**Hand-over after the customer visit: natural gas generator set on a skid**

The customer drills and services wells far from the grid. Each site has gas that is now vented or flared, while diesel comes in by road. They want a generator set that runs on the site's gas and moves with the rig. We expect to build 150 a year.

**Duty**
- 180 kW continuous at 0.8 power factor, 480 V, three phases, 60 Hz.
- Two weeks between visits, with nobody on site.
- It must start with no other power on site.

**Moving it**
- Crews winch it over a truck's tail roller from either end, or lift it by crane.
- In transport: at most 4.4 m long, 2.0 m wide and 3.2 m high, over everything that sticks out.
- At most 5 t without oil and coolant.

**Place**
- Outdoors in rain and dust, from -20 to +40 °C. Electrical parts to IP22 at least.
- People work close by, so moving, hot and live parts need care.
- The air permit limits NOx, CO and unburnt gas. Whatever cleans the exhaust must come out for service without taking the exhaust system down.

**What it connects to**
- Gas: 1 1/2 NPT line at 1.5 bar.
- Exhaust: 6 inch class 150 flange.
- Load cable: M63 gland.
- The customer's workshop swaps engines and alternators between machines. The faces between them must be SAE 1 on the housing and SAE 14 on the flywheel.

**Price**
Middle of the market. They compare quotes, but a stopped rig costs them more than the set does, so they will pay for parts that last and can be repaired in the field. Processes and suppliers are open.

## Design

## What 180 kW asks of the engine

I rate the set at 200 kW, a tenth above the load. At 0.8 power factor that is 250 kVA, or 250,000 / (1.73 × 480) = 301 A. With about 15 kW lost in the alternator, the flywheel gives 215 kW. At 1800 rpm that is 215,000 / 188.5 = 1140 N m. Fan and pumps take about 20 kW more, so the engine makes some 235 kW.

Six cylinders of 137 bore and 165 stroke sweep 14.6 litres, or 219 litres a second. The mean pressure is then 235 / 0.219 = 1070 kPa, which needs a turbocharger and an aftercooler.

| Choice | Taken | Alternative | Why it loses |
|---|---|---|---|
| Breathing | turbocharged | unblown, about 700 kPa | 22 litres, or nine such cylinders: 3 × 172 mm more makes the set 4.47 m long |
| Speed | 1800 rpm, four poles | 3600 rpm, two poles | mean piston speed 19.8 m/s instead of 9.9, too fast for continuous duty |
| Gas enters | after the aftercooler | before the compressor | fills turbocharger, aftercooler and ducts with burnable mixture; 1.5 bar makes this needless |
| Exhaust cleaning | exact mixture, three-way catalyst | lean burn | needs about half as much air again, so more boost |
| Alternator | one bearing, bolted to the engine | two bearings and a coupling | must be realigned when the skid has been dragged |
| Muffler | on the roof | across the end | 3955 + 515 = 4470 mm long, and its 2.1 m exceeds the width |

## A skid that is dragged and slung

Two 200 mm channels taper at 12° over their last 330 mm, so either end climbs a roller. A 114.3 × 8.5 pipe crosses each end for winch line and slings.

- **Lift:** with 5 t all at mid-span, each beam sees 49 kN × 3.8 m / 4 / 2 = 23.3 kN m. Over 168 cm³ that is 139 MPa, against 235 MPa yield.
- **Winch:** up a truck bed tilted by 15°, at a friction of 0.6, the line pulls 49 × (0.26 + 0.58) = 41 kN. At the middle of 1210 mm of pipe that gives 12.4 kN m, over 69.6 cm³, or 178 MPa. For jerks that is too near yield: the pipes must be of S355, with 355 / 178 = 2.0.

## Engine pieces that carry the load

At an estimated 7.5 MPa firing pressure a piston pushes with 110 kN. Two main bearings share it: 55,000 / (120 × 26 mm of ungrooved width) = 18 MPa. Each cap has two M20 bolts. Wet liners can be changed in the field.

Gears drive camshaft, magneto, oil pump and water pump, so no belt drives ignition or lubrication. A lost fan belt still stops the set by overheating, and a lost charger belt once the batteries are flat, as the ignition relay then drops and earths the magneto; the life of all belts must be worked out before release. A hydraulic governor moves the throttle.

## One line from crank to rear bearing

The alternator rotor hangs on three 1.5 mm spring steel discs in the flywheel and runs in one ball bearing at the rear. The spigoted SAE faces centre stator and rotor, with an air gap of 2 mm.

The crank is located at its middle bearing, 1.4 m from the rear one. Shafts 80 K warmer than their housings grow 1.4 × 80 × 0.0115 = 1.3 mm. The rear bearing has 2 mm to float.

## Heat and exhaust

The fan blows forward through the radiator, so hot air leaves away from alternator and controls. The price is that the radiator gets air already warmed by the engine. Its core has separate sections for the engine's jacket and the aftercooler, because the charge air needs cooler water than the 88 °C at which the thermostat opens.

The engine burns about 235 / 0.35 / 10 = 67 m³ of gas an hour and makes some 700 m³ of exhaust. The catalyst holds 14.6 litres, so it sees 48,000 volumes an hour. It lifts out through a hatch whose cover is held by four M10 bolts.

The muffler grows 860 × 450 × 0.000012 = 4.6 mm between its saddles, which have slotted feet. A bellows frees it from the engine.

## Two weeks alone

At an assumed 0.4 g/kWh the engine uses 180 × 336 × 0.4 = 24 kg of oil, about 27 litres. A roof-height tank holds 50 and tops up the pan through a level regulator. Two 12 V batteries in series start the engine; a belt-driven charger refills them.

## Materials and processes at 150 a year

This volume pays for casting patterns and lamination dies, but not for dies to forge a crankshaft 1.3 m long.

| Pieces | Material | Process | What it asks of the shape |
|---|---|---|---|
| Block, head, flywheel, gear housing | cast iron | cast, machined | draft, cores held at openings |
| Main caps, exhaust manifold, adaptor | ductile iron | cast, machined | as above |
| Crankshaft | 42CrMo4 | cut from forged bar, hardened, ground | webs a cutter can reach |
| Rods and caps, 900 a year | 42CrMo4 | drop forged, machined | 5° draft |
| Timing gears | 16MnCr5 | hobbed, hardened | open tooth ends |
| Pistons, pan, valve covers, air ducts | aluminium A356, pistons AlSi12CuNiMg | cast, machined | draft, even walls |
| Skid, frames, muffler, boxes, guards | S235, drag pipes S355 | sawn, laser-cut, bent or rolled, welded; muffler heads spun | flat blanks, standard sections |
| Stator and rotor cores | M400-50A | stamped, stacked | one outline throughout |
| Busbars | copper | cut, bent | 30 × 6 section |

The busbars carry 301 / 180 = 1.7 A/mm², and 2.6 across a bolt hole.

Turbocharger, gas mixer and regulator, governor, magneto, starter, pumps, radiator core, catalyst, breaker, controller, bearings and hoses are bought.

## Order of assembly

1. Block, liners, pistons and crank; then gear train, flywheel end and head.
2. Manifolds, turbocharger, aftercooler, mixer and belt drives.
3. Rotor to flywheel, then adaptor, stator, end bell, exciter and boxes.
4. The whole unit onto the welded skid; then water pipes, radiator, batteries and top frame.
5. Muffler, gas inlet and rear covers; fill and test.

## Check against the brief

| Target | Verdict |
|---|---|
| 180 kW, 480 V, 60 Hz | rated 200 kW; to be tested |
| 4.4 × 2.0 × 3.2 m | met: 3.96 × 1.74 × 2.86 m; the gas cock's guard may add up to 0.26 m of width |
| 5 t dry | estimated 4.5 t; to be weighed |
| Winch and crane | beams and S355 pipes hold by the sums above; welds and the climb over a tail roller to be tested |
| Gas 1 1/2 NPT, 1.5 bar | thread met; train specified for 2 bar, to be pressure-tested |
| The site's own gas | not shown: the sums take 10 kWh/m³; the buyer must send analyses, to work out knock, sulphur and liquids |
| Exhaust flange, M63 entry | met: class 150 bolt pattern on a 12 mm plate, hole of 63.3 |
| SAE 1 and 14 | met: 511.2 bore, 466.7 recess |
| -20 to +40 °C, starting alone | to be tested |
| IP22 | alternator air openings are 11 mm at most, under the 12.5 allowed, drip test to come; missed on the 24 V side, where battery and starter terminals lie bare and the charger's air holes are 14 mm; the terminals need rubber boots and the charger must be an IP22 one |
| Two weeks unattended | oil met at the assumed use; to be tested |
| Air permit | to be tested |
| Catalyst service | met: the exhaust stays up |
| Moving, hot and live parts | fan and belts are guarded, 480 V bars lie behind screwed covers; missed for turbine and exhaust pipes, which have no heat shields; they need them as far up as hands reach |
| Parts that last | open: belt life, crankshaft fatigue at the 2 mm pin fillets, torsional vibration with the alternator, and scaling of the S235 muffler must be calculated |
| Middle price | not costed; parts and work must be priced before release |

**Weak spots**
- The end pipes hang 12 mm and their caps 33 mm below the line of the sloping shoes, so they meet a tail roller first and the skid climbs it with a bump.
- The gas cock stands 240 mm outside the skid and needs protection in transit. A tube guard bolted to the skid must stand round it, its pipe and the solenoid valve, within the 0.26 m of width left.
- Slings need a spreader frame, as the roof gear stands in the way of sloping ones. The roof eyes lift only the bare top frame, and the muffler's eye only the muffler. All three must go, and the frame be slung by its rails and the muffler by straps, before someone hangs the whole set on them.
- Main caps sit 0.06 mm tight, are numbered to their places, and must be honed in line with the block.
- Oil runs at 4.7 m/s in the pump's suction pipe. Cold starts must prove it. The usual limit is 1.5, so the pipe needs twice the bore, for 4.7 / 4 = 1.2 m/s, and the pump a wider inlet.
- The gas pipe passes 2 mm from the aftercooler's flange, which leaves no room for a clip. It must run lower, beside the case, or it can rub through and leak.
- Both water circuits share one filler, so a leak in one can lower the other. The top tank needs a level switch that stops the engine.
- A356 weakens at the heat of a piston crown, so the pistons must be of AlSi12CuNiMg.

**Changes the model below still lacks**
- Holding up release: drag pipes, piston alloy, roof and muffler eyes, gas cock and pipe, hot parts, 24 V side, coolant level switch.
- Due before the cold tests: oil suction.

design.py (build123d, millimetres) builds the pieces and their assembly, and ends with product, the parts list, where each made piece names the folder of its shop programs. Its other words: bodies: what moves as one, the first standing still; joins: how the copies of a body hold; joints: a tree, each at 0 in the pose drawn; stops: copies that meet at the end of a range; loops: pins that close a linkage; couples: gears, screws, belts and cables; followers: pushed along until they touch; springs: their two ends; order: each copy with the way it comes from, and how far; show: about six seconds of the product at work; yearly: how many are made in a year; spec: the ratings, loads, sizes and flows of such a product; drives: what moves each axis; harnesses: wires and cables with their ends, holds and runs, cut to length; fills: oil, gas, sand, potting or vacuum in a vessel, not drawn. Part 1 of 11:

FILE: design.py
"""Natural gas generator set, 200 kW at 1800 rpm, on an oilfield skid.

Engine and alternator pieces have their origin on the crank axis, at the middle of the block (ENGINE).
Skid, frames, radiator and the pipes to it have theirs on the floor below that point. Repeated pieces have their own.
"""
from dataclasses import dataclass
from math import acos, asin, atan2, cos, degrees, hypot, pi, radians, sin, sqrt, tan

from build123d import *


X, Y, Z = (1, 0, 0), (0, 1, 0), (0, 0, 1)
NX, NY, NZ = (-1, 0, 0), (0, -1, 0), (0, 0, -1)
ADD, CUT, KEEP = Mode.ADD, Mode.SUBTRACT, Mode.INTERSECT
SIDES = (-1, 1)
O = (0, 0)
PRESS, LIGHT_PRESS, RUN = 0.04, 0.03, 0.08  # interference (light: small pins and bearing rings) and running clearance, on the diameter
DRAFT, FORGE_DRAFT, GASKET, SHEET, BLEND, SMALL_BLEND = 1.5, 5, 1, 3, 4, 2.5
DOWEL_D, DOWEL_L = 12, 24
KEY_L, KEYS = 25, {8: (7, 4, 3.3), 12: (8, 5, 3.3), 20: (12, 7.5, 4.9), 28: (16, 10, 6.4)}  # DIN 6885 by width: height, depth in the shaft, depth in the hub


def polar(r, angle, centre=O):
    return centre[0] + r * cos(radians(angle)), centre[1] + r * sin(radians(angle))


def circle_of(d, count, start=0, centre=O):
    return [polar(d / 2, start + 360 * k / count, centre) for k in range(count)]


def grid(us, vs):
    return [(u, v) for u in us for v in vs]


def about(middle, half):
    return middle - half, middle + half


def spaced(first, last, count):
    return [first + (last - first) * k / (count - 1) for k in range(count)]


def square_of(centre, half):
    return grid(about(centre[0], half), about(centre[1], half))


# ---- Skid and frames
SKID_HALF, BEAM_H, BEAM_W, BEAM_T, BEAM_Y = 1900, 200, 75, 9, 605
TAPER_X, TAPER_ANGLE, SHOE_T, SHOE_L = 1560, 12, 8, 300
DRAG_D, DRAG_Z, DRAG_HALF, DRAG_CAP_D = 114.3, 118, 725, 155
CROSS, CROSS_W, CROSS_XS, STRINGER_Y = 100, 80, (-1535, -715, -590, 700, 1210, 1535), 500
RAD_POST_X, RAD_POST_Y, RAD_SEAT_Z = -1140, 250, 410
FRONT_FOOT_Y, REAR_FOOT_Y = 470, 350
BED_X, BED_Y, BED_H, BED_W, BED_PAD_T = (660, 1270), 330, 100, 100, 25
HOOP_X, HOOP_Y, HOOP_TOP, POST, FOOT_T = 1330, 655, 2110, 50, 10
RAIL_X, RAIL_H, RAIL_HALF = (-1030, 1325), 100, 150
ARM_X, ARM_Y, ARM_H = (-1345, -990), 500, 75
CANOPY_Z, CANOPY_END = 1950, 1610
BRACE_D, BRACE_Y, LUG_T, BRACE_PATH = 43, 575.5, 8, ((-915, 1738), (-310, 900), (-45, 255))
BRACE_WALL, BRACE_FLAT_L, BRACE_TAPER_L = 3, 70, 1.2 * BRACE_D
BRACE_GRIP, BRACE_TOP_Y = 2 * BRACE_WALL + LUG_T, BRACE_Y - BRACE_D / 2 + 2 * BRACE_WALL
STRAP_X, STRAP_SKEW, EYE_XS, EYE_T, TIE_XS = -372, -8, (-945, 1258), 20, (-1005, 1300)
RATIO_BOX = ((1140, 1540), (-HOOP_Y + POST / 2, -410), (1625, 1832))
JUNCTION_BOX = ((1245, HOOP_X + POST / 2), (-130, 30), (1690, 1842))
OIL_TANK_X, OIL_TANK_Y, OIL_TANK_Z, OIL_TANK_D = (-660, 850), 655, 2002, 230
TANK_PORT_X, OIL_TANK_T, SOCKET_D, OIL_TANK = 230, 4, 40, Pos(0, OIL_TANK_Y, OIL_TANK_Z)
SLEEVE_D, POST_SLEEVE_D, POST_WALL = 22, 16, 4  # crush sleeves where bolts pass through box tube
STAND_XS, STAND_Z, STAND_RAIL_H, TANK_SADDLE_XS = (-565, 690, 785), 1785, 75, (-500, 690)

# ---- Engine: block and crank train
CRANK_Z = 640
ENGINE, FLOOR = Pos(0, 0, CRANK_Z), Pos(0, 0, 0)
BORE, STROKE, ROD_L, PITCH = 137, 165, 262, 172
CYLINDERS = [PITCH * (k - 2.5) for k in range(6)]
MAINS = [PITCH * (k - 3) for k in range(7)]
FIRES = [120 * (1, 5, 3, 6, 2, 4).index(k + 1) for k in range(6)]
BLOCK_HALF, BLOCK_Y, PAN_RAIL_Y, PAN_RAIL_Z, DECK = 560, 185, 205, -165, 434
MAIN_D, MAIN_W, CRANKPIN_D, CRANKPIN_W, SHELL_T, TANG_W, WEB_R, WEB_TIP_R = 120, 34, 90, 56, 2.5, 6, 130, 60
CAP_HALF, CAP_H, CAP_SEAT, CAP_BOLT_Y = 125, 120, 108, 95
CAP_SIDE = CAP_HALF + 0.03  # the caps are driven into their register, numbered, and their bores finished in line with the block
NOSE_D, NOSE_X, TAIL_D, TAIL_X = 80, -655, 150, 612
LINER_D, LINER_FOOT, LINER_FLANGE_D, LINER_FLANGE_T, PROTRUSION = 155, 160, 168, 10, 0.1
PISTON_PIN_D, PISTON_PIN_L, CLIP_WIRE, CROWN, SKIRT, RING_ZS = 55, 112, 2.5, 88, 42, (70, 56, 41)
RING_WS, RING_PLAY, RING_ROOT_R, OIL_RETURN_ANGLES = (3, 3, 5), 0.1, BORE / 2 - 6.2, (63, 81, 99, 117)  # two compression rings and an oil ring
SKIRT_PLAY, LAND_PLAY = 0.24, 0.8  # cold, on the diameter: at full load the skirt grows 0.18 more than the liner, the crown 0.6
ROD_BOLT_Y, ROD_CAP_H, SMALL_END_W, BUSH_D = 56.5, 36, 46, 60
FIT_BOLT_D, FIT_BOLT_L, BIG_END_HALF, BIG_END_FACE_HALF = 13, 42, 67.5, 61.5  # shank of a fit bolt DIN 609 M12
SUMP_Z, OIL_LEVEL, SUCTION_X, SUCTION_Z, PAN_BOSS, PAN_PLUG = -397, -300, -250, -212, (-440, -265), (0, -110)
PAN_BOLT_XS, PAN_END_XS, PAN_END_Y, PAN_TONGUE_X, PAN_TONGUE_HALF, COVER_FOOT_Z = spaced(-596, 532, 9), (-641, 576), 70, -651, 88, -141
SUCTION_D, SUCTION_PITCH, SUCTION_PORT_X = 32, 1.5, (-499, -519)
PAN_PLUG_Z, SUCTION_GAP, REAR_SEAL_X = SUMP_Z - 8, 25, 600
WATER_HOLE_Y = 98
WATER_HOLES = grid(CYLINDERS, [WATER_HOLE_Y])
MAIN_FILLET, PIN_FILLET, THRUST_D, THRUST_X, PILOT_D, PILOT_L = 3, 2, 150, (15, 18.9), 50, 14
ROD_W, CHEEK = CRANKPIN_W - 0.3, MAIN_W / 2 + 2
LINER_SEAL_ZS, LINER_SEAL_D, LINER_CORD, LINER_GROOVE_W = (186, 204), 148, 4, 5.4
JACKET_FLOOR, LINER_SEAT_Z, LEAD_IN, LEAD_IN_ANGLE = 222, DECK + PROTRUSION - LINER_FLANGE_T, 1.2, 20  # cones that lead the liner seals into both bores
CORE_PLUG_D, CORE_PLUG_L, JACKET_PLUG_Y, JACKET_PLUG_Z = 40, 10, 126, 350
JACKET_PLUGS = [(CYLINDERS[k], JACKET_PLUG_Z) for k in (0, 2, 3, 5)]
HEAD_DOWELS, FRONT_DOWELS, REAR_DOWELS, FLYWHEEL_DOWEL = [(-540, -150), (540, 108)], grid(about(0, 165), [25]), grid(about(0, 160), [-50]), polar(55, 22.5)

# ---- Oil ways: pump, delivery pipe, riser, cooler, filter, centre cross way, gallery; from there a cross way and a slanted way
# in each bulkhead to its main and cam bearing, the piston jets, and two risers to the rockers, the turbocharger and the governor
GALLERY, GALLERY_D, OIL_WAY_D = (-164, 85), 20, 8
DELIVERY, DELIVERY_D, DELIVERY_BOSS_W, DELIVERY_Z, PUMP_OUTLET = (MAINS[1], 147), 22, 46, -90, (-528, -195)
BULKHEAD_FOOT, PUMP_OUTLET_Y = -30, 50
OIL_OUT, OIL_IN, COOLER_PAD_Y = (MAINS[1], GALLERY[1]), (MAINS[3], GALLERY[1]), 200
JET_DX, JET_Z = -40, 54
JET_AIM, JET_NOTCH, JET_NOTCH_D, JET_NOTCH_H = (-25, -42), (-32, -56), 16, 20  # from the cylinder's axis: the stream rises beside rod and pin boss to the crown
HEAD_RISER, GOVERNOR_RISER, HEAD_GALLERY, STAND_OIL_DY = (MAINS[6], -112), (MAINS[2], -140), (-112, 530), -11
IDLER_OIL, DIPSTICK, SEAL_L = (124, GALLERY[1]), (303, 160, 165), 12

# ---- Gear train
MODULE, GEAR_X = 3, (-610, -580)
CRANK_TEETH, CAM_TEETH, IDLER_TEETH, PINION_TEETH = 48, 96, 64, 32
CAM_ANGLE, MAGNETO_ANGLE, IDLER_ANGLE, PUMP_ANGLE, OIL_PUMP_ANGLE = 127, 180, 34, 14, 270
CAM = polar(MODULE * (CRANK_TEETH + CAM_TEETH) / 2, CAM_ANGLE)
MAGNETO = polar(MODULE * (CAM_TEETH + PINION_TEETH) / 2, MAGNETO_ANGLE, CAM)
IDLER = polar(MODULE * (CRANK_TEETH + IDLER_TEETH) / 2, IDLER_ANGLE)
WATER_PUMP = polar(MODULE * (IDLER_TEETH + PINION_TEETH) / 2, PUMP_ANGLE, IDLER)
OIL_PUMP = polar(MODULE * (CRANK_TEETH + IDLER_TEETH) / 2, OIL_PUMP_ANGLE)
GEAR_WALL_X, GEAR_RIM_X, GEAR_COVER_X = -572, -620, -632
COVER_DOWELS = grid(about(0, 182), [-128])  # they centre the front seal on the crank
GEAR_SHAFT_D, CAM_NOSE_D, IDLER_STUB_D, IDLER_BUSH_D = 25, 40, 50, 55
UNIT_PILOT_D, UNIT_SPIGOT_X, UNIT_CIRCLE = 106, -570, 138  # the accessory drive and the water pump come out through their pilots with their gears on
CAM_PLATE, CAM_PLATE_D, CAM_PLATE_X, CAM_FLOAT = (CAM[0] + 10, CAM[1]), 100, (-BLOCK_HALF - 6, -BLOCK_HALF), 0.2
CAM_PLATE_LUG, CAM_PLATE_LUG_D = polar(CAM_PLATE_D / 2, 0, CAM_PLATE), 24
MITRE_TEETH, MITRE_FACE, MITRE_HUB_D, MITRE_BACK, MITRE_PIN_AT, CROSS_PIN_D, CROSS_PIN_L = 20, 12, 34, 41.8, 37, 5, 32
UPRIGHT_D, UPRIGHT_BUSH_D, UPRIGHT_BUSH_L, TANG_T, TANG_L = 18, 24, 22, 8, 14
MAGNETO_CIRCLE, MAGNETO_SWING = 124, 9  # each way in its slots: 6 degrees of the crank, where a tooth is 7.5
GOVERNOR_DRAIN_D, GOVERNOR_DRAIN_R, GOVERNOR_SUMP_D = 8, 19, 50  # the governor's oil passes beside the upper bush

# ---- Head and valve gear
HEAD_Z, HEAD_Y, HEAD_BOLT_Y, PORT_Z = (436, 550), (-172, 130), 78, 490
VALVE_DX, VALVE_DY, VALVE_D, STEM_D, VALVE_L, GUIDE_D = 32, 30, 44, 9.5, 185, 16
STEM_PLAY, EXHAUST_STEM_PLAY = 0.06, 0.09
SPRING_L, SPRING_FREE_L, SPRING_D, SPRING_WIRE, SPRING_COILS, BRIDGE_T = 58, 70, 36, 4.5, 5, 12
INSERT_D, INSERT_H, THROAT_D, KEEPER_Z = 48, 8, VALVE_D - 8, 175
FIRE_DECK_T, PORT_HALF, PORT_WALL, SEAT_WATER_D, PLUG_WELL_D = 14, 20, 5, 66, 24
HEAD_PLUG, EYE_BOLTS = (35, PORT_Z), grid(about(0, 532), [-15])
CAM_JOURNAL_D, CAM_BASE_R, CAM_LIFT = 70, 24, 8
LIFTER_D, LIFTER_L, LIFTER_CUP, PLUG_REACH = 28, 80, 12, 26.5
PLUG_TOP, COIL_BOLT_Y = [(6, 26), (6, 60), (3, 60), (3, 68), (0, 68)], 34  # insulator and terminal, which the coil's extender covers
ROCKER_Y, ROCKER_W, ROCKER_SHAFT_D, ROCKER_TIP_R, ROCKER_BALL_R = -80, 20, 24, 10, 5
ROCKER_Z = HEAD_Z[0] + VALVE_L + BRIDGE_T + ROCKER_TIP_R
CUP_R, CUP_DEPTH, BALL_WANDER = 5.5, 3, CAM_LIFT ** 2 / (4 * (ROCKER_Y - CAM[0]))  # the ball swings as far to each side of the pushrod's axis
ROCKER_ARM = ROCKER_Y - CAM[0] + BALL_WANDER
ROCKER_SWING, VALVE_LIFT = degrees(asin(CAM_LIFT / ROCKER_ARM)), CAM_LIFT * -ROCKER_Y / ROCKER_ARM
LOBES = [(x + side * VALVE_DX, (fire + peak) / 2 % 360) for x, fire in zip(CYLINDERS, FIRES) for side, peak in ((-1, 480), (1, 240))]
ROLLER_R, CAM_EVENT, RAMP, RAMP_EASE, RAMP_RATE = 12, 63, 16, 4, 0.035  # degrees of the cam from its nose to the ramp, of the ramp and of its eased foot; mm a degree


def cam_lift(angle):
    """The lifter's rise at this angle from the nose. The ramps take up 0.78 of lash at the valve, and seat it at 0.3 m/s."""
    off = abs((angle + 180) % 360 - 180)
    if off >= CAM_EVENT:
        climbed = max(CAM_EVENT + RAMP - off, 0)
        return RAMP_RATE * (climbed ** 2 / (2 * RAMP_EASE) if climbed < RAMP_EASE else climbed - RAMP_EASE / 2)
    ramp, lead, wave = RAMP_RATE * (RAMP - RAMP_EASE / 2), RAMP_RATE * CAM_EVENT * 2 / pi, cos(pi / 2 * off / CAM_EVENT)
    return ramp + lead * wave + (CAM_LIFT - ramp - lead) * wave ** 2


LIFTS = [cam_lift(angle) for _, angle in LOBES]
ROCKER_SWINGS, VALVE_LIFTS = [degrees(asin(lift / ROCKER_ARM)) for lift in LIFTS], [VALVE_LIFT * lift / CAM_LIFT for lift in LIFTS]
SPRING_STATES = [(lift > 0) + (lift > CAM_LIFT / 2) for lift in LIFTS]  # shut, just off its seat, open
OVERLAP_LIFT = VALVE_LIFTS[SPRING_STATES.index(1)]
COVER_XS, COVER_HALF, COVER_Y, COVER_TOP, COVER_BOLT_YS = (CYLINDERS[1], CYLINDERS[4]), 238, (-151, 59), 700, (-161, 70)
COVER_PORTS, BREATHER_Y, BREATHER_TOP, HEADER_Z, HEADER_D = (15, 88), -85, 820, 975, 38
BREATHER_XS = (COVER_XS[0] + COVER_PORTS[0], COVER_XS[1] + COVER_PORTS[1])
FILLER_XS = (COVER_XS[0] + COVER_PORTS[1], COVER_XS[1] + COVER_PORTS[0])
FUMES_X, FUMES_D = 160, 28
FUMES_PAD_Y, FUMES_PAD_Z, FUMES_CLIP_HALF, FUMES_CLIP_W = 226, 40, 30, 24  # two clips hold the drain tube, and through it the header

# ---- Flywheel end: SAE 1 housing, SAE 14 flywheel
BELL_X, SAE_X, SAE_BORE, SAE_CIRCLE, BELL_D = 590, 720, 511.2, 530.2, 560
DISC_X, DISC_D, DISC_CIRCLE, DISCS, LEAF_T, HUB_PILOT_D = SAE_X - 25.4, 466.7, 438.15, 3, 1.5, 112
DISC_T = DISCS * LEAF_T
RING_MODULE, RING_TEETH, STARTER_TEETH, RING_SEAT_D, RING_W, STARTER_ANGLE, STARTER_THROW = 4, 118, 12, 440, 20, -12, 22
RING_X, RING_PINS = 630, circle_of(452, 2, 7 * 360 / RING_TEETH)  # two spring pins, each under a tooth, back up the shrink fit
STARTER = polar(RING_MODULE * (RING_TEETH + STARTER_TEETH) / 2 + 1, STARTER_ANGLE)
BACKLASH, GEARS = 0.25, {
    "Crank gear": dict(count=CRANK_TEETH, hole=NOSE_D - 2 * PRESS, key=12),
    "Cam gear": dict(count=CAM_TEETH, hole=CAM_NOSE_D, key=12, windows=True),
    "Idler gear": dict(count=IDLER_TEETH, hole=IDLER_BUSH_D - PRESS, windows=True),
    "Oil pump gear": dict(count=IDLER_TEETH, hole=GEAR_SHAFT_D - PRESS, key=8, windows=True),
    "Accessory gear": dict(count=PINION_TEETH, hole=GEAR_SHAFT_D - PRESS, key=8),
    "Ring gear": dict(count=RING_TEETH, hole=RING_SEAT_D, module=RING_MODULE, span=(RING_X, RING_X + RING_W)),
}

# ---- Air, gas and exhaust
LOG_Y, LOG_Z = (-272, -193), (600, 705)
THROTTLE, THROTTLE_Z, THROTTLE_AXIS_Z, THROTTLE_BORE, THROTTLE_SWING = (-232, -240), (735, 850), 792, 68, 60
GOVERNOR_SHAFT, GOVERNOR_X, GOVERNOR_Z, LEVER_R, LEVER_ANGLE, LEVER_Y = (-500, 578), -515, 440, 45, 100, (-189, -183)
SPINDLE_D, LEVER_SQUARE, LEVER_PIVOTS = 12, 8, (GOVERNOR_SHAFT, (THROTTLE[0], THROTTLE_AXIS_Z))
SPINDLE_SEAL_Y, SPINDLE_SEAL_D, SPINDLE_CORD, SPINDLE_GROOVE_W = 44, 9, 1.8, 2.4  # the mixture is under boost at the throttle
LINK_PINS = [polar(LEVER_R, LEVER_ANGLE, pivot) for pivot in LEVER_PIVOTS]
AIR_D, AIR_FLANGE, AIR_BOLT, FLANGE_T = 76, 48, 37, 10
COOLER_X, COOLER_Y, COOLER_Z, COOLER_SPLIT = (45, 610), (-490, -346), (258, 557), 407  # halves of equal height that fit the vise
COOLER_MID, COOLER_AIR_Z, COOLER_WATER_Z, COOLER_FOOT_XS = sum(COOLER_Y) / 2, 502, 312, (205, 480)
MIXER, MIXER_Z = (-128, COOLER_MID), (765, 875)
GAS_D, GAS_PITCH, GAS_THREAD_L, GAS_X, GAS_Y, GAS_RUN, GAS_RISER_X = 48.3, 2.209, 20, 760, -525, (-300, 410), -85  # 1 1/2 NPT
GAS_PORT = (GAS_RISER_X, GAS_RUN[0])
TRIM_MOTOR, TRIM_MOTOR_X = (GAS_RUN[0], MIXER_Z[0] + 42), GAS_RISER_X + 80  # the ratio controller trims the gas with a stepper valve in the mixer's inlet
REGULATOR_Z, REGULATOR_X, SOLENOID_Y, SOLENOID_Z, COCK = -180, 495, -790, -355, (990, -940, -462)
GAS_CLIP_X, GAS_CLIP_Z, GAS_CLIP_T = GAS_X + GAS_D / 2, 70, 4  # a clip on the riser carries the gas train
TURBO, TURBO_PORT_X, TURBO_PORT_Z, COMPRESSOR_Y, TURBINE_Y = (875, 600), 735, 512, -100, 55
STUD_COLLAR_L, STUD_TOP, HOT_JOINTS = 14, 24, ("turbine", "exhaust elbow")
CLEANER_D, CLEANER_Y, CLEANER_STACK_Y, CLEANER_TOP, INLET_D, SHELF_Z = 325, (-665, -225), -555, 975, 127, 413
EXHAUST_Y, EXHAUST_D, BLEED_X, BLEED_Z, BLEED_D = 250, 120, -400, 940, 30
STACK, STACK_D, STACK_FLANGE_D, STACK_CIRCLE, STACK_FLANGE_T, BELLOWS_Z = (TURBO[0], 215), 141, 235, 200, 15, (760, 1158)
VENT, VENT_D, VENT_TOP = (800, 410), 114.3, 1300
VENT_PLATE_T, CRANKCASE_VENT = 8, (CYLINDERS[5], 115)  # a hose leads air from the stack into the crankcase
MUFFLER_Z, MUFFLER_D, MUFFLER_T, MUFFLER_X, DISH = 2578, 515, 3, (-715, 1000), 115
OUTLET_D, OUTLET_X, CATALYST_X, BAFFLE_XS, SADDLE_XS = 168, -978, (420, 700), (-330, 150), (-575, 285)
MUFFLER, LATCH_ANGLE, BAND_LATCH_XS, BAFFLE_TUBE_Z = Pos(0, STACK[1], MUFFLER_Z), 19, about(sum(CATALYST_X) / 2, 58), 150
MUFFLER_PORTS = [Rot(angle, 0, 0) * Pos(x, 0, MUFFLER_D / 2) for x, angle in (*grid(about(sum(CATALYST_X) / 2, 168), (0, 97)), (980, 0), (-680, 180))]
RAIL_YS = about(STACK[1], RAIL_HALF)
CATALYST_D, CATALYST_HALF, HATCH_HALF, HATCH_LAP, HATCH_GASKET_T = 496, 46, 49, 20, 2

# ---- Cooling and belts
CORE_X, CORE_HALF, CORE_Z, HEADER_X, HEADER_HALF, HEADER_T = (-1345, -1220), 535, (535, 1842), (-1385, -1180), 575, 10
HEADER_GASKET_T, HEADER_GAP = 3, 2.5  # soft rubber, as cut and as bolted down
TOP_TANK_Z, TOP_NECK_Z, LOW_NECK_Z, NECK_X, WATER_D, DIVIDER_Y = 2012, 1940, 355, -1040, 60.3, -300
SIDE_Y, RIB_ZS, FILLER, FILLER_D, FILLER_TOP, DRAIN = 540, (884, 1497), (-1281, 0), 62, TOP_TANK_Z + 25, (-1310, 440)
SHROUD_X, SHROUD_Z, FAN_RING_D, FAN_RING_X = (-1175, -980), (448, 1900), 1040, -920
SHROUD_LIP_X = HEADER_X[1] + 2  # a lip at top and bottom closes the shroud on the tank's flange, with a bead of sealant
FAN, FAN_D, FAN_X, FAN_BEARING_XS = (0, 460), 1000, -940, (-840, -760)
FAN_PILOT_D, PULLEY_PILOT_D, SPIGOT_L = 96, 30, 7
FAN_BELT_X, SMALL_BELT_X, BELT_T = (-792, -748), (-731, -713), 5
CRANK_PULLEY_D, FAN_PULLEY_D, FAN_TAKEOFF_D, AUX_PULLEY_D, CHARGER_PULLEY_D = 170, 260, 130, 90, 80
AUX_PUMP, AUX_PORT, AUX_INLET_X, CHARGER, CHARGER_BACK = (-305, 490), (-425, 512), -822, (335, 335), -560
RETURN_Y, RETURN_Z, THERMOSTAT, THERMOSTAT_TOP, JACKET_NECK_Y = -535, 520, (-510, 205), 765, 410
PUMP_INLET, OIL_COOLER, OIL_COOLER_X, OIL_FILTER = (-472, 325), (WATER_PUMP[0], 205), (-370, -90), (-200, 295)
SUPPORT_Y, SUPPORT_X, SUPPORT_T, SUPPORT_Z, ENGINE_PAD_T, MESH_Y = 420, (-725, -575), 12, -403, 25, -368
HOSE_L, HOSE_T, HOSE_GRIP, FEED_D, FEED_X = 110, 5, 0.3, 50, (-605, -90)
BYPASS, BYPASS_D, BYPASS_Z, BYPASS_ENTRY_Z = (PUMP_INLET[0], 380), BLEED_D, 170, 78  # the bypass returns to the pump's suction neck
WATER_CLIP_AT, AIR_CLIP_AT, SIDE_RIB_W, SUPPORT_GUSSET_X = 35, 22, 30, -665
FILTER_Z, COOLER_PORT = 95, (OIL_COOLER_X[1] + 45, OIL_COOLER[1] + 30)
RIB_PITCH, RIB_DEPTH, RIB_ROOT, RIB_ANGLE = 3.56, 3.2, 0.7, 40  # grooves for ribbed belts of section PK, ISO 9981
TENSIONER, TENSIONER_X, TENSIONER_WHEEL, TENSIONER_D, TENSIONER_L = (-70, 280), GEAR_COVER_X - 14, (-120, 420), 60, 55
FAN_LIFT, CHARGER_SWING, JACK, JACK_Z, FAN_FOOT_Z = 6, 4, (-592, 0), 322, (350, 434)
GUARD_X, GUARD_HALF, GUARD_FLAT, GUARD_EAR = (-885, GEAR_COVER_X - 23), 165, 70, (190, 234)
BELT_NOTCH_W, CHARGER_BELT_ZS, PUMP_BELT_ZS = 28, (64, 251), (400, 533)
GUARD_TOP, GUARD_WALL, COWL_T, COWL_X, COWL_BACK_X, HATCH_X = 660, GUARD_HALF + SHEET, 2, (-742, -700), -699, (-674, -BLOCK_HALF - 10)  # a cowl on each side of the hood shuts in a small belt
COWL_Y, HATCH_FOOT = GUARD_WALL + 2 * COWL_T + 1, 354
CHARGER_COWL = [(COWL_Y, 36), *(polar(66, 45 * k - 22.5, CHARGER) for k in range(4)), (COWL_Y, 282)]
PUMP_COWL = [(-COWL_Y, 554), (-333, 554), (MESH_Y + 9, 528), (MESH_Y + 9, 458), (-330, 427), (-COWL_Y, 384)]
FAN_TENSIONER, FAN_TENSIONER_X, FAN_IDLER, FAN_IDLER_D = (88, 345), (-738, -722), (77, 235), 76  # on the back of the fan belt's slack run
MANIFOLD_PLUGS, MANIFOLD_PLUG_Y, BLEED_TOP, BRACKET_PAD_Y = grid((-230, 310), [PORT_Z]), EXHAUST_Y + 68, HEAD_Z[1] + 25, -BLOCK_Y - 21
TAPPING, TAPPING_Y, TAPPING_D, MANIFOLD_INLET_Z = (400, 260), 140, 18, PORT_Z - 78  # water from the block to the exhaust manifold
MANIFOLD_INLET = (TAPPING[0], EXHAUST_Y)
MANIFOLD_OUTLET, MANIFOLD_PAD_Y, BLEED_HOLE_D = (-340, PORT_Z), EXHAUST_Y + 76, 3  # it returns ahead of the thermostat; the bleed pipe only lets air out

BARREL_X, BARREL_D, BARREL_T, FRAME_RING_T, FRAME_RING_BORE, FRAME_CIRCLE = (850, 1400), 650, 8, 20, 572, 604
STACK_X, STATOR_D, STATOR_BORE, AIR_GAP, SLOTS, SLOT_W, SLOT_R, OVERHANG = (955, 1295), 560, 370, 2, 48, 13, (189, 228), 80
SHAFT_D, POLE_W, POLE_ROOT, POLE_NECK, SHOE_HALF, COIL_T = 110, 116, 88, 140, 98, 28
BELL_T, REAR_BEARING_X, EXCITER_X, EXCITER_D, EXCITER_BORE = 22, 1395, (1470, 1520), 330, 202
ALT_FAN_X, BEARING_FLOAT, EXCITER_SLOTS = (785, 845), 2, ((70, 94), 10, 24)
POLES, EXCITER_POLES, STATOR_BARS, FOOT_GUSSET_DX, BEARING_SEAL_X, STANDOFF_L = 4, 8, 6, 170, REAR_BEARING_X + 18, 15
HUB_SEAT_D, ARMATURE_SEAT_D, SHAFT_X, LEAD_WAY_X, LEAD_WAY_W, LEAD_WAY_R = 100, 70, (702, 1550), 1362, 14, 22
BALANCE_X, BALANCE_D, BALANCE_SEAT_D, BALANCE_CIRCLE = (1375, 1385), 240, 88, 210
BEARING_SEAT_D = 75.02  # 75 m5: the bearing 6315 is shrunk on against the shoulder, and its outer ring floats
ROTOR_KEYS = [(HUB_SEAT_D, 28, 776, 125), (SHAFT_D, 28, sum(STACK_X) / 2, 125), (ARMATURE_SEAT_D, 20, sum(EXCITER_X) / 2, 45)]  # seat, width, place, length
DAMPER_BAR_D, DAMPER_PLATE_T, DAMPER_BARS = 10, 3, [polar(170, 360 * pole / POLES + angle) for pole in range(POLES) for angle in (-20, 0, 20)]
DAMPER_X = (STACK_X[0] - DAMPER_PLATE_T, STACK_X[1] + DAMPER_PLATE_T)
EXCITER_POLE_W, EXCITER_COIL_T, COIL_GAP, ARMATURE_OVERHANG, WEDGE_L = 36, 12, 4, 20, 240
LUG_X, LUG_Y, LUG_Z, ALT_EYE_X = (BARREL_X[0] - 20, BARREL_X[0]), (162, 192), (235, 365), 1085
SCREEN_X, SCREEN_R, SCREEN_ANGLES, SCREEN_DROP, SCREEN_BOLT_ANGLE = 782, 289, spaced(-52.5, 52.5, 4), 14.5, 71
SCREENS = [ENGINE * Rot(side * (90 + SCREEN_DROP), 0, 0) for side in (1, -1)]
ALT_FOOT_X, ALT_FOOT_Y, ALT_FOOT_T = (875, 1255), (250, 385), 12
ALT_FOOT_Z = BEAM_H + BED_H + BED_PAD_T + ALT_FOOT_T - CRANK_Z
BOX_X, BOX_Y, BOX_Z, TAPPED_T = (1165, 1595), 340, (5, 842), 6
NUT_STRIP_T = 12
NUT_STRIP_Y = (BOX_Y - SHEET - NUT_STRIP_T, BOX_Y - SHEET)
REAR_SCREW_ZS, REAR_JOGGLE_Z, REAR_LIP_Z = (40, 115, 300, 540, 590, 705, 770), (62, 80), 120  # the exciter cover's end is joggled in behind the rear panel
BREAKER_BOX_X, BREAKER_BOX_Y, BREAKER_BOX_Z = (1145, 1565), 558, (-120, 790)
BREAKER, BREAKER_Y, POLE_PITCH, TERMINAL_Y, TERMINAL_DZ = (1248, 330), (460, 563), 45, 488, 112
BAR_W, BAR_T, BAR_Z, BAR_END_Y, INSULATOR_H, INSULATOR_YS, NEUTRAL_X = 30, 6, 600, -190, 50, (-90, 230), 1370
PHASE_XS = [BREAKER[0] + k * POLE_PITCH for k in (-1, 0, 1)]
LOAD_BAR_L, LOAD_STAY_DZ, LOAD_STAY_Y, BRIDGE_LEG_ZS = 165, 78, TERMINAL_Y - INSULATOR_H, (BREAKER[1] - 220, BREAKER[1] + 132)  # an insulator gives each load bar its second hold
LOAD_INSULATORS = grid(PHASE_XS, [BREAKER[1] - TERMINAL_DZ - LOAD_STAY_DZ])
PANEL_X, PANEL_HALF, PANEL_Z, PANEL_T = (1365, 1600), 300, (865, 1240), 2
PANEL_MOUNTS, MOUNT_H, MOUNT_STUD_L = grid((1410, 1555), about(0, 240)), 20, 13
DOOR_HINGE, LATCH, STOP_BUTTON, CONTROLLER = (PANEL_X[1] + 4, -PANEL_HALF - 4), (250, 1050), (120, 965), (-110, 1030)
FOAM_T, FOAM_GAP, DOOR_FOAM_T, DOOR_GAP = 3, 2, 6, 4  # closed-cell EPDM foam seals, as cut and as squeezed
BREAKER_BACK, BREAKER_RIM_Y = BOX_Y, BREAKER_BOX_Y + TAPPED_T  # the two boxes are bolted steel to steel, and their seam is sealed with a bead
BREAKER_COVER_Y = (BREAKER_RIM_Y + FOAM_GAP, BREAKER_RIM_Y + FOAM_GAP + 2)
FLAP_HINGE, REGULATOR_BOARD = (BREAKER_COVER_Y[1] + 4, BREAKER[1] + 84), (1480, 620)
TOGGLE, TOGGLE_SWING, STOP_TRAVEL, STANDOFF_D = (540, BREAKER[1]), 30, 5, 7.1
LAMPS, LOOM_HOLE, LOAD_GLAND = ((110, 1125), (165, 1125)), (1480, 0), (450, -45)
CT_Y, CT_TOP, SHELF_TOP, TRANSFORMER, TRANSFORMER_HALF = 70, BAR_Z + 40, BAR_Z - INSULATOR_H, (1310, 150), 66
PLATE_X, PLATE_T, DIN_Z, DIN_HALF, DIN_DEPTH = PANEL_X[0] + PANEL_T + 16, 5, 1090, 210, 7.5
FUSES_Y, CONTROL_BREAKER_Y, RELAY_YS, MODULE_W, MODULE_HALF, STRIP_HALF, CLAMP_X = -125, 90, (120, 150, 180), 17.5, 45, 30, 20
TERMINAL_PITCH, TERMINALS = 6.2, ["B+", "0V", "0V", "0V", "0V", "START", "GAS", "GAS", "KILL", "TRIP", "OIL+", "OIL-", "TEMP+", "TEMP-", "SPEED+", "SPEED-", "CT1", "CT2", "CT3", "CT0"]  # like neighbours are bridged
ENGINE_GROMMET, LID_GROMMET, GROMMET_HOLE, LOOM_HOLE_D, LOOM_D, TIE_MOUNT_H = (60, 400), (1300, -50), 25, 50, 18, 5
BATTERY_XS, BATTERY_Y, BATTERY_Z, BATTERY_L, TRAY_T = (126, 479.3), 435, 94, 353, 4
FUSE_Z, FUSE_TABS = -90, grid([30], about(0, 10))  # the fuse of the 24 V controls, beside the starter
BATTERY_HALF, POST_X, POST_Y, POST_Z, POST_H, POST_DS, CLAMP_STUD = 87.5, 148, -60, 173, 17, (19.5, 17.9), (0, -30, 14)  # battery posts + and -, taper 1 in 9
LEVEL_BOX, LEVEL_TILT = (-550, OIL_LEVEL), 30


# ---- Features. Each works on the part being built. A sketch square to X has (y, z), to Y (x, z), to Z (x, y).
def station(axis, at):
    return {X: Plane.YZ.offset(at), Y: Plane.XZ.offset(-at), Z: Plane.XY.offset(at)}[axis]


def point(axis, at, centre):
    u, v = centre
    return (at, u, v) if axis[0] else (u, at, v) if axis[1] else (u, v, at)


def facing(at, way):
    return Location(Plane(origin=at, x_dir=Y if abs(way[0]) == 1 else X, z_dir=way))


def outline(corners):
    """A sketch through corners (u, v) or (u, v, radius)."""
    face = Face(Wire.make_polygon([c[:2] for c in corners]))
    for u, v, radius in (c for c in corners if len(c) > 2 and c[2]):
        face = face.fillet_2d(radius, [face.vertices().sort_by_distance((u, v, 0))[0]])
    return face if face.normal_at().Z > 0 else -face


def rect(us, vs, r=0):
    return outline([(us[0], vs[0], r), (us[1], vs[0], r), (us[1], vs[1], r), (us[0], vs[1], r)])


def disc(d, centre=O):
    return Face(Wire.make_circle(d / 2, Plane((*centre, 0))))


def annulus(outside, inside, centre=O):
    return Face(disc(outside, centre).outer_wire(), [disc(inside, centre).outer_wire()])


def wrap(*wheels):
    """The sketch that a band makes round wheels (centre, radius), given anticlockwise. A wheel on its back has a negative radius."""
    ways = [degrees(atan2(b[1] - a[1], b[0] - a[0]) - acos((p - q) / hypot(b[0] - a[0], b[1] - a[1]))) for (a, p), (b, q) in zip(wheels, wheels[1:] + wheels[:1])]
    edges = []
    for k, ((a, p), (b, q)) in enumerate(zip(wheels, wheels[1:] + wheels[:1])):
        arrive, leave = ways[k - 1], ways[k]
        edges.append(Edge.make_three_point_arc(polar(p, arrive, a), polar(p, arrive + (leave - arrive) % 360 / 2 + 180 * (p < 0), a), polar(p, leave, a)))
        edges.append(Edge.make_line(polar(p, leave, a), polar(q, leave, b)))
    return Face(Wire(edges))


def folded(line, t, r=None):
    """The section of a bent sheet: its thickness lies left of the line, r is the inside radius."""
    r = r or t
    ways = [atan2(b[1] - a[1], b[0] - a[0]) for a, b in zip(line, line[1:])]
    right, left = [], []
    for corner, before, after in zip(line, ways[:1] + ways, ways + ways[-1:]):
        bend = (after - before + pi) % (2 * pi) - pi
        radii = (0, 0) if abs(bend) < 1e-9 else (r + t, r) if bend > 0 else (r, r + t)
        right.append((*corner, radii[0]))
        left.append((*polar(t / cos(bend / 2), degrees(before + bend / 2) + 90, corner), radii[1]))
    return outline(right + left[::-1])


def around(sketch, count, start=0):
    return [Rot(0, 0, start + 360 * k / count) * sketch for k in range(count)]


def teeth(module, count, backlash=BACKLASH):
    """Involute teeth of 20 degrees, the first on the sketch's u axis."""
    pitch = module * count / 2
    base, root, tip = pitch * cos(radians(20)), pitch - 1.25 * module, pitch + module
    involute = lambda r: tan(acos(base / r)) - acos(base / r)
    half = lambda r: degrees((pi * module / 2 - backlash) / (2 * pitch) + involute(pitch) - involute(max(r, base)))
    radii, edges = spaced(max(root, base), tip, 4), []
    for k in range(count):
        at, following = 360 * k / count, 360 * (k + 1) / count
        for side in SIDES:
            edges.append(Edge.make_spline([Vector(polar(r, at + side * half(r))) for r in radii]))
            if root < base:
                edges.append(Edge.make_line(polar(root, at + side * half(base)), polar(base, at + side * half(base))))
        edges.append(Edge.make_three_point_arc(polar(tip, at - half(tip)), polar(tip, at), polar(tip, at + half(tip))))
        edges.append(Edge.make_three_point_arc(polar(root, at + half(root)), polar(root, (at + following) / 2), polar(root, following - half(root))))
    face = Face(Wire.combine(edges)[0])
    return face if face.normal_at().Z > 0 else -face


def pad(axis, span, *sketches, mode=ADD):
    """Extrudes the sketches along the axis over one span (from, to), or over each of a list."""
    spans = span if isinstance(span, list) else [span]
    extrude([station(axis, min(s)) * face for s in spans for sketch in sketches for face in sketch.faces()], abs(spans[0][1] - spans[0][0]), dir=axis, mode=mode)


def pocket(axis, span, *sketches):
    pad(axis, span, *sketches, mode=CUT)


def drafted(axis, span, *sketches, mode=ADD, angle=DRAFT):
    """Extrudes from the start of the span, where the sketches have their size, and narrows by the draft."""
    way = Vector(axis) * (1 if span[1] > span[0] else -1)
    faces = [station(axis, span[0]) * face for sketch in sketches for face in sketch.faces()]
    extrude([face if face.normal_at().dot(way) > 0 else -face for face in faces], abs(span[1] - span[0]), dir=way, taper=angle, mode=mode)


def parted(axis, span, *sketches, angle=DRAFT):
    """Extrudes with draft to both sides of a parting in the middle of the span."""
    for end in span:
        drafted(axis, (sum(span) / 2, end), *sketches, angle=angle)


def face_off(way, at):
    """Takes away all that lies beyond a machined face which looks along way."""
    pocket(tuple(map(abs, way)), (at, at + 50 * sum(way)), rect(about(0, 2000), about(0, 2000)))


def slot(first, second, width):
    return wrap((first, width / 2), (second, width / 2))


def both_sides(half):
    """The outline whose right half is given, mirrored about the sketch's v axis."""
    return outline(half + [(-u, *rest) for u, *rest in half[::-1]])


def keg(us, vs, parting, r):
    """A rectangle whose sides lean in by the draft, above and below the parting."""
    low, high = (abs(v - parting) * tan(radians(DRAFT)) for v in vs)
    return outline([(us[0] + low, vs[0], r), (us[1] - low, vs[0], r), (us[1], parting), (us[1] - high, vs[1], r), (us[0] + high, vs[1], r), (us[0], parting)])


def key_outline(width, x, length):
    return slot(*grid(about(x, (length - width) / 2), [0]), width)


def keyseat(d, width, x=sum(GEAR_X) / 2, length=KEY_L):
    """The seat of a key in a shaft along X, on its +Y side."""
    pocket(Y, (d / 2 - KEYS[width][1], d), key_outline(width, x, length))


def keyway(span, d, width):
    pocket(X, span, rect((0, d / 2 + KEYS[width][2]), about(0, width / 2)))


def gasket(axis, face, sketch, *openings, bolts=(), t=GASKET):
    """A flat gasket from face onward along the axis."""
    span = (face, face + t)
    with BuildPart() as p:
        pad(axis, span, sketch)
        pocket(axis, span, *openings, *(disc(HEX[b.d][4] + 0.5, centre) for b in map(BOLTS.get, bolts) for centre in b.centres))
    return p.part


def boss(axis, span, d, *centres, mode=ADD):
    pad(axis, span, *(disc(d, c) for c in centres or [O]), mode=mode)


def bore(axis, span, d, *centres):
    boss(axis, span, d, *centres, mode=CUT)


def sleeve(axis, span, outside, inside, centre=O):
    pad(axis, span, annulus(outside, inside, centre))


def box_tube(axis, span, us, vs, wall):
    inner = rect((us[0] + wall, us[1] - wall), (vs[0] + wall, vs[1] - wall), wall)
    pad(axis, span, Face(rect(us, vs, 2 * wall).outer_wire(), [inner.outer_wire()]))


def turn(axis, profile, *centres, mode=ADD, arc=360):
    """Revolves a profile of (radius, place along the axis[, corner radius]) about each centre."""
    out = Vector(Y if axis == X else X)
    with BuildPart(mode=Mode.PRIVATE) as turned:
        revolve(Plane((0, 0, 0), x_dir=out, z_dir=out.cross(Vector(axis))) * (outline(profile) if isinstance(profile, list) else profile), Axis((0, 0, 0), axis), arc)
    with Locations([point(axis, 0, centre) for centre in centres or [O]]):
        add(turned.part, mode=mode)


def pipe(path, d, wall=0, bend=0, mode=ADD):
    """Sweeps a rod, or a tube with that wall, along straights joined by bends."""
    with BuildLine(mode=Mode.PRIVATE) as route:
        FilletPolyline(*path, radius=bend) if len(path) > 2 else Line(*path)
    section = Face(disc(d).outer_wire(), [disc(d - 2 * wall).outer_wire()] if wall else [])
    sweep(Plane(path[0], z_dir=Vector(path[1]) - Vector(path[0])) * section, route.wire(), mode=mode)


def bent_pipe(sizes):
    """A tube of straights and bends, by its path, d, wall and bend radius."""
    with BuildPart() as p:
        with BuildLine(mode=Mode.PRIVATE) as route:
            FilletPolyline(*sizes["path"], radius=sizes["bend"])
        for leg in route.edges():
            section = Plane(leg @ 0, z_dir=leg % 0) * annulus(sizes["d"], sizes["d"] - 2 * sizes["wall"])
            if leg.geom_type == GeomType.LINE:
                extrude(section, leg.length, dir=leg % 0)
            else:
                sweep(section, leg)
    return p.part


def tray(axis, floor, rim, us, vs, t):
    """A sheet whose outer face lies at floor, with four flanges folded up to rim. They meet edge to edge for a corner weld, above a relief."""
    across = [a for a in (X, Y, Z) if a != axis]
    for along, other, length, width in ((across[0], across[1], us, vs), (across[1], across[0], vs, us)):
        line = [(width[0], rim), (width[0], floor), (width[1], floor), (width[1], rim)]
        swapped = (X, Y, Z).index(axis) < (X, Y, Z).index(other)
        line = [c[::-1] for c in line] if swapped else line
        pad(along, (length[0] + 2 * t + 0.5, length[1] - 2 * t - 0.5), folded(line if (rim > floor) != swapped else line[::-1], t))
        heights = sorted((floor + (2 * t + 0.5) * (1 if rim > floor else -1), rim))
        walls = [(heights, wall) if swapped else (wall, heights) for wall in ((width[0], width[0] + t), (width[1] - t, width[1]))]
        pad(along, (length[0] + t + 0.3, length[1] - t - 0.3), *(rect(*wall) for wall in walls))


def round_off(part, axis, end, r):
    """Fillets the rim of the part's first (0) or last (-1) face along the axis."""
    fillet(part.faces().filter_by(Axis((0, 0, 0), axis)).sort_by(Axis((0, 0, 0), axis))[end].outer_wire().edges(), r)


def sharp_edges(part, inside):
    """The part's sharp inside edges, or its sharp outside ones."""
    sides = {}
    for face in part.faces():
        for edge in face.edges():
            if edge.length > 0.001:
                sides.setdefault(edge, []).append((face.normal_at(edge @ 0.5), edge % 0.5))
    return [edge for edge, ((normal, way), *others) in sides.items() if others and normal.cross(way).dot(others[0][0]) * (1 if inside else -1) > 0.3]


def blend(casting, r=BLEND, where=lambda middle: True):
    """Fillets the inside corners of a casting or forging, or those of them whose middles are chosen."""
    fillet([edge for edge in sharp_edges(casting, True) if where(edge @ 0.5)], r)


def blend_core(core, r=BLEND, mouths=()):
    """Rounds the edges of a core, but for those on the planes (axis, place) where it leaves the casting."""
    fillet([edge for edge in sharp_edges(core, False) if all(abs((edge @ 0.5).dot(Vector(axis)) - at) > 0.01 for axis, at in mouths)], r)


def lifted(p):
    """An engine point in the product's frame."""
    return p[0], p[1], p[2] + CRANK_Z


# ---- Bolt patterns: one entry gives the clearance holes, the tapped holes, the bolts and their nuts
HEX = {5: (8, 3.5, 4.7, 0.8, 5.5), 6: (10, 4, 5.2, 1, 6.6), 8: (13, 5.3, 6.8, 1.25, 9), 10: (16, 6.4, 8.4, 1.5, 11), 12: (18, 7.5, 10.8, 1.75, 13.5), 16: (24, 10, 14.8, 2, 17.5), 20: (30, 12.5, 18, 2.5, 22)}  # flats, head, nut, pitch, clearance


@dataclass
class Bolts:
    """Hexagon bolts whose heads lie at seat and look along way; grip is what they pass before the thread or nut."""
    d: int
    length: int
    grip: float
    way: tuple
    seat: float
    centres: list
    nuts: bool = False
    frames: tuple = (ENGINE,)
    spacer: float = 0  # on a hot joint: studs, whose nuts stand on a plain collar of this length

    @property
    def axis(self):
        return tuple(abs(c) for c in self.way)

    @property
    def count(self):
        return len(self.frames) * len(self.centres)

    def depth(self, below):
        return self.seat - sum(self.way) * below

    def places(self, below=0):
        return [frame * facing(point(self.axis, self.depth(below), c), self.way) for frame in self.frames for c in self.centres]


def drill(*names):
    for b in map(BOLTS.get, names):
        bore(b.axis, (b.depth(0), b.depth(b.grip)), HEX[b.d][4], *b.centres)


def tap(*names):
    for b in map(BOLTS.get, names):
        bore(b.axis, (b.depth(b.grip), b.depth(b.length + 2 * HEX[b.d][3])), b.d, *b.centres)


def thread(axis, span, d, pitch, centre=O, male=False):
    return {"male": male, "d": d, "pitch": pitch, "from": point(axis, span[0], centre), "to": point(axis, span[1], centre)}


def tapped(*names):
    return [thread(b.axis, (b.depth(b.grip), b.depth(b.length + 2 * HEX[b.d][3])), b.d, HEX[b.d][3], c) for b in map(BOLTS.get, names) for c in b.centres]


# ---- Machined holes: each piece has a table of them, by name, in the order in which they are cut
@dataclass
class Holes:
    """Round holes of one size, each a line from mouth to floor. They are drilled, fitted (reamed or bored), sunk (with a flat floor) or tapped."""
    d: float
    lines: list
    how: str = "drilled"
    pitch: float = 0


def drilled(axis, span, d, *centres, how="drilled", pitch=0):
    return Holes(d, [(point(axis, span[0], c), point(axis, span[1], c)) for c in centres or [O]], how, pitch)


def fitted(axis, span, d, *centres):
    return drilled(axis, span, d, *centres, how="fitted")


def sunk(axis, span, d, *centres):
    return drilled(axis, span, d, *centres, how="sunk")


def threaded(axis, span, d, pitch, *centres):
    return drilled(axis, span, d, *centres, how="tapped", pitch=pitch)


def bolt_holes(*names):
    return {f"{name} bolt holes": drilled(b.axis, (b.depth(b.grip), b.depth(0)), HEX[b.d][4], *b.centres) for name, b in zip(names, map(BOLTS.get, names))}


def bolt_threads(*names):
    return {f"{name} threads": threaded(b.axis, (b.depth(b.grip), b.depth(b.length + 2 * HEX[b.d][3])), b.d, HEX[b.d][3], *b.centres) for name, b in zip(names, map(BOLTS.get, names))}


def dowel_holes(axis, face, inward, *centres):
    return fitted(axis, (face, face + inward * (DOWEL_L / 2 + 1)), DOWEL_D, *centres)


def tube_socket(name, axis, mouth, floor, d, centre):
    """The socket for a slip-in pipe and the seat of its seal."""
    return {f"{name} socket": sunk(axis, (mouth, floor), d + 0.5, centre), f"{name} seal seat": fitted(axis, (mouth, mouth + SEAL_L * (1 if floor > mouth else -1)), d + 8, centre)}


def machine(table):
    lines = [(h.d, Vector(mouth), Vector(floor)) for h in table.values() for mouth, floor in h.lines]
    add([Solid.make_cylinder(d / 2, (floor - mouth).length, Plane(mouth, z_dir=floor - mouth)) for d, mouth, floor in lines], mode=CUT)


def machined(body, table, core=None):
    """A casting or forging: its body, less its core and its machined holes."""
    with BuildPart() as p:
        add(body)
        if core:
            add(core, mode=CUT)
        machine(table)
    return p.part


# ---- Ports to ISO 9974-1: one entry gives the tapped hole, the drilling behind it, and the fitting that is screwed in
FITTINGS = {"Screw plug": (14, 1.5, 10), "Hose nipple": (14, 1.5, 12), "Large hose nipple": (27, 2, 16), "Oil pressure sensor": (14, 1.5, 12),
            "Coolant sensor": (14, 1.5, 12), "Speed sensor": (16, 1.5, 24), "Dipstick": (16, 1.5, 14), "Eye bolt": (20, 2.5, 30)}  # thread, pitch, length
NIPPLE_L, COUPLING_SOCKET_L = 28, 12


@dataclass
class Port:
    """A port with a depth and no bore is tapped right through."""
    fitting: str
    piece: str
    at: tuple
    way: tuple
    bore: float = 0
    depth: float = 0

    def line(self, depth):
        return [(self.at, tuple(Vector(self.at) - Vector(self.way) * depth))]

def port_holes(piece):
    table = {}
    for name, port in PORTS.items():
        d, pitch, length = FITTINGS[port.fitting]
        if port.piece == piece:
            table[f"{name} port"] = Holes(d, port.line(port.depth if port.depth and not port.bore else length + 2 * pitch), "tapped", pitch)
            if port.bore:
                table[f"{name} drilling"] = Holes(port.bore, port.line(port.depth))
    return table


def port_places(fitting):
    return [ENGINE * facing(port.at, port.way) for port in PORTS.values() if port.fitting == fitting]


def meshed(phase, driver, follower, angle):
    """Where the follower's first tooth stands, if the driver's stands at phase and the follower lies at angle from it."""
    return angle + 180 + 180 / follower - (phase - angle) * driver / follower


def along(xs, frame=ENGINE):
    return [frame * Pos(x, 0, 0) for x in xs]


def radial(x, count, start=0):
    return [ENGINE * Pos(x, 0, 0) * Rot(start + 360 * k / count, 0, 0) for k in range(count)]


def key_place(shaft, d, width, x=sum(GEAR_X) / 2):
    return shaft * Pos(x, d / 2 - KEYS[width][1], 0)


def on_door(spot):
    return ENGINE * Pos(PANEL_X[1], *spot)


def on_rail(y):
    return ENGINE * Pos(PLATE_X + DIN_DEPTH, y, DIN_Z)


# ---- Places
CRANKPINS = [polar(STROKE / 2, 90 - fire) for fire in FIRES]
RODS = [ENGINE * Pos(x, y, z) * Rot(degrees(asin(y / ROD_L)), 0, 0) for x, (y, z) in zip(CYLINDERS, CRANKPINS)]
PISTONS = [ENGINE * Pos(x, 0, z + sqrt(ROD_L ** 2 - y ** 2)) for x, (y, z) in zip(CYLINDERS, CRANKPINS)]
LIFTERS = [ENGINE * Pos(x, CAM[0], CAM[1] + CAM_BASE_R + lift) for (x, _), lift in zip(LOBES, LIFTS)]
ROCKERS = [ENGINE * Pos(x, ROCKER_Y, ROCKER_Z) * Rot(-swing, 0, 0) for (x, _), swing in zip(LOBES, ROCKER_SWINGS)]
BRIDGES = [ENGINE * Pos(x, 0, HEAD_Z[0] + VALVE_L - lift) for (x, _), lift in zip(LOBES, VALVE_LIFTS)]
VALVES = [bridge * Pos(0, side * VALVE_DY, -VALVE_L) for bridge in BRIDGES for side in SIDES]
VALVE_SPOTS = grid([x for x, _ in LOBES], about(0, VALVE_DY))
SPRINGS = [[ENGINE * Pos(*spot, HEAD_Z[1]) for k, spot in enumerate(VALVE_SPOTS) if SPRING_STATES[k // 2] == state] for state in range(3)]
CAM_PHASE = meshed(0, CRANK_TEETH, CAM_TEETH, CAM_ANGLE)
IDLER_PHASE = meshed(0, CRANK_TEETH, IDLER_TEETH, IDLER_ANGLE)
PINIONS = [(MAGNETO, meshed(CAM_PHASE, CAM_TEETH, PINION_TEETH, MAGNETO_ANGLE)), (WATER_PUMP, meshed(IDLER_PHASE, IDLER_TEETH, PINION_TEETH, PUMP_ANGLE))]
CAM_GEAR = ENGINE * Pos(0, *CAM) * Rot(CAM_PHASE, 0, 0)
UNIT_SHAFTS = [ENGINE * Pos(0, *centre) * Rot(phase, 0, 0) for centre, phase in (*PINIONS, (OIL_PUMP, meshed(0, CRANK_TEETH, IDLER_TEETH, OIL_PUMP_ANGLE)))]
MITRE = ENGINE * Pos(GOVERNOR_X, *MAGNETO)
MITRE_GEARS = [MITRE * facing((0, 0, 0), X), MITRE * Rot(0, 0, 180 / MITRE_TEETH)]
SPRING_PINS = [*(gear * Pos(0, 0, MITRE_PIN_AT) for gear in MITRE_GEARS), *(ENGINE * Pos(RING_X + CROSS_PIN_L / 2, *spot) for spot in RING_PINS)]
UPRIGHT_L = GOVERNOR_Z - MAGNETO[1]
HALF_TURNS, LEFT_RIGHT = (Rot(0, 0, 0), Rot(180, 0, 0)), (Rot(0, 0, 180), Rot(0, 0, 0))
ROTATORS = [valve * Pos(0, 0, HEAD_Z[1] - HEAD_Z[0] + SPRING_L) for valve in VALVES]
ROCKER_STANDS = along(CYLINDERS, ENGINE * Pos(0, ROCKER_Y, ROCKER_Z))
TIMING_KEYS, DRIVE_KEYS = [key_place(ENGINE, NOSE_D, 12), key_place(CAM_GEAR, CAM_NOSE_D, 12)], [key_place(shaft, GEAR_SHAFT_D, 8) for shaft in UNIT_SHAFTS]
FAN_AXIS, IDLER_AXIS, TURBO_AXIS = ENGINE * Pos(0, *FAN), ENGINE * Pos(0, *IDLER), ENGINE * Pos(point(Y, 0, TURBO))
FAN_BEARINGS, REAR_BEARING = [FAN_AXIS * facing((x, 0, 0), X) for x in FAN_BEARING_XS], ENGINE * facing((REAR_BEARING_X, 0, 0), X)
MUFFLER_ENDS = [place * end for place, end in zip(along(MUFFLER_X, MUFFLER), LEFT_RIGHT)]
BAFFLES = [place * half for place, half in zip(along(BAFFLE_XS, MUFFLER), HALF_TURNS)]
SHOES = [Pos(0, y, 0) * side * Pos(TAPER_X, 0, 0) * Rot(0, -TAPER_ANGLE, 0) for y in about(0, BEAM_Y + BEAM_W / 2) for side in LEFT_RIGHT]
ALT_FEET = [ENGINE * Pos(sum(ALT_FOOT_X) / 2, 0, 0) * side for side in LEFT_RIGHT]
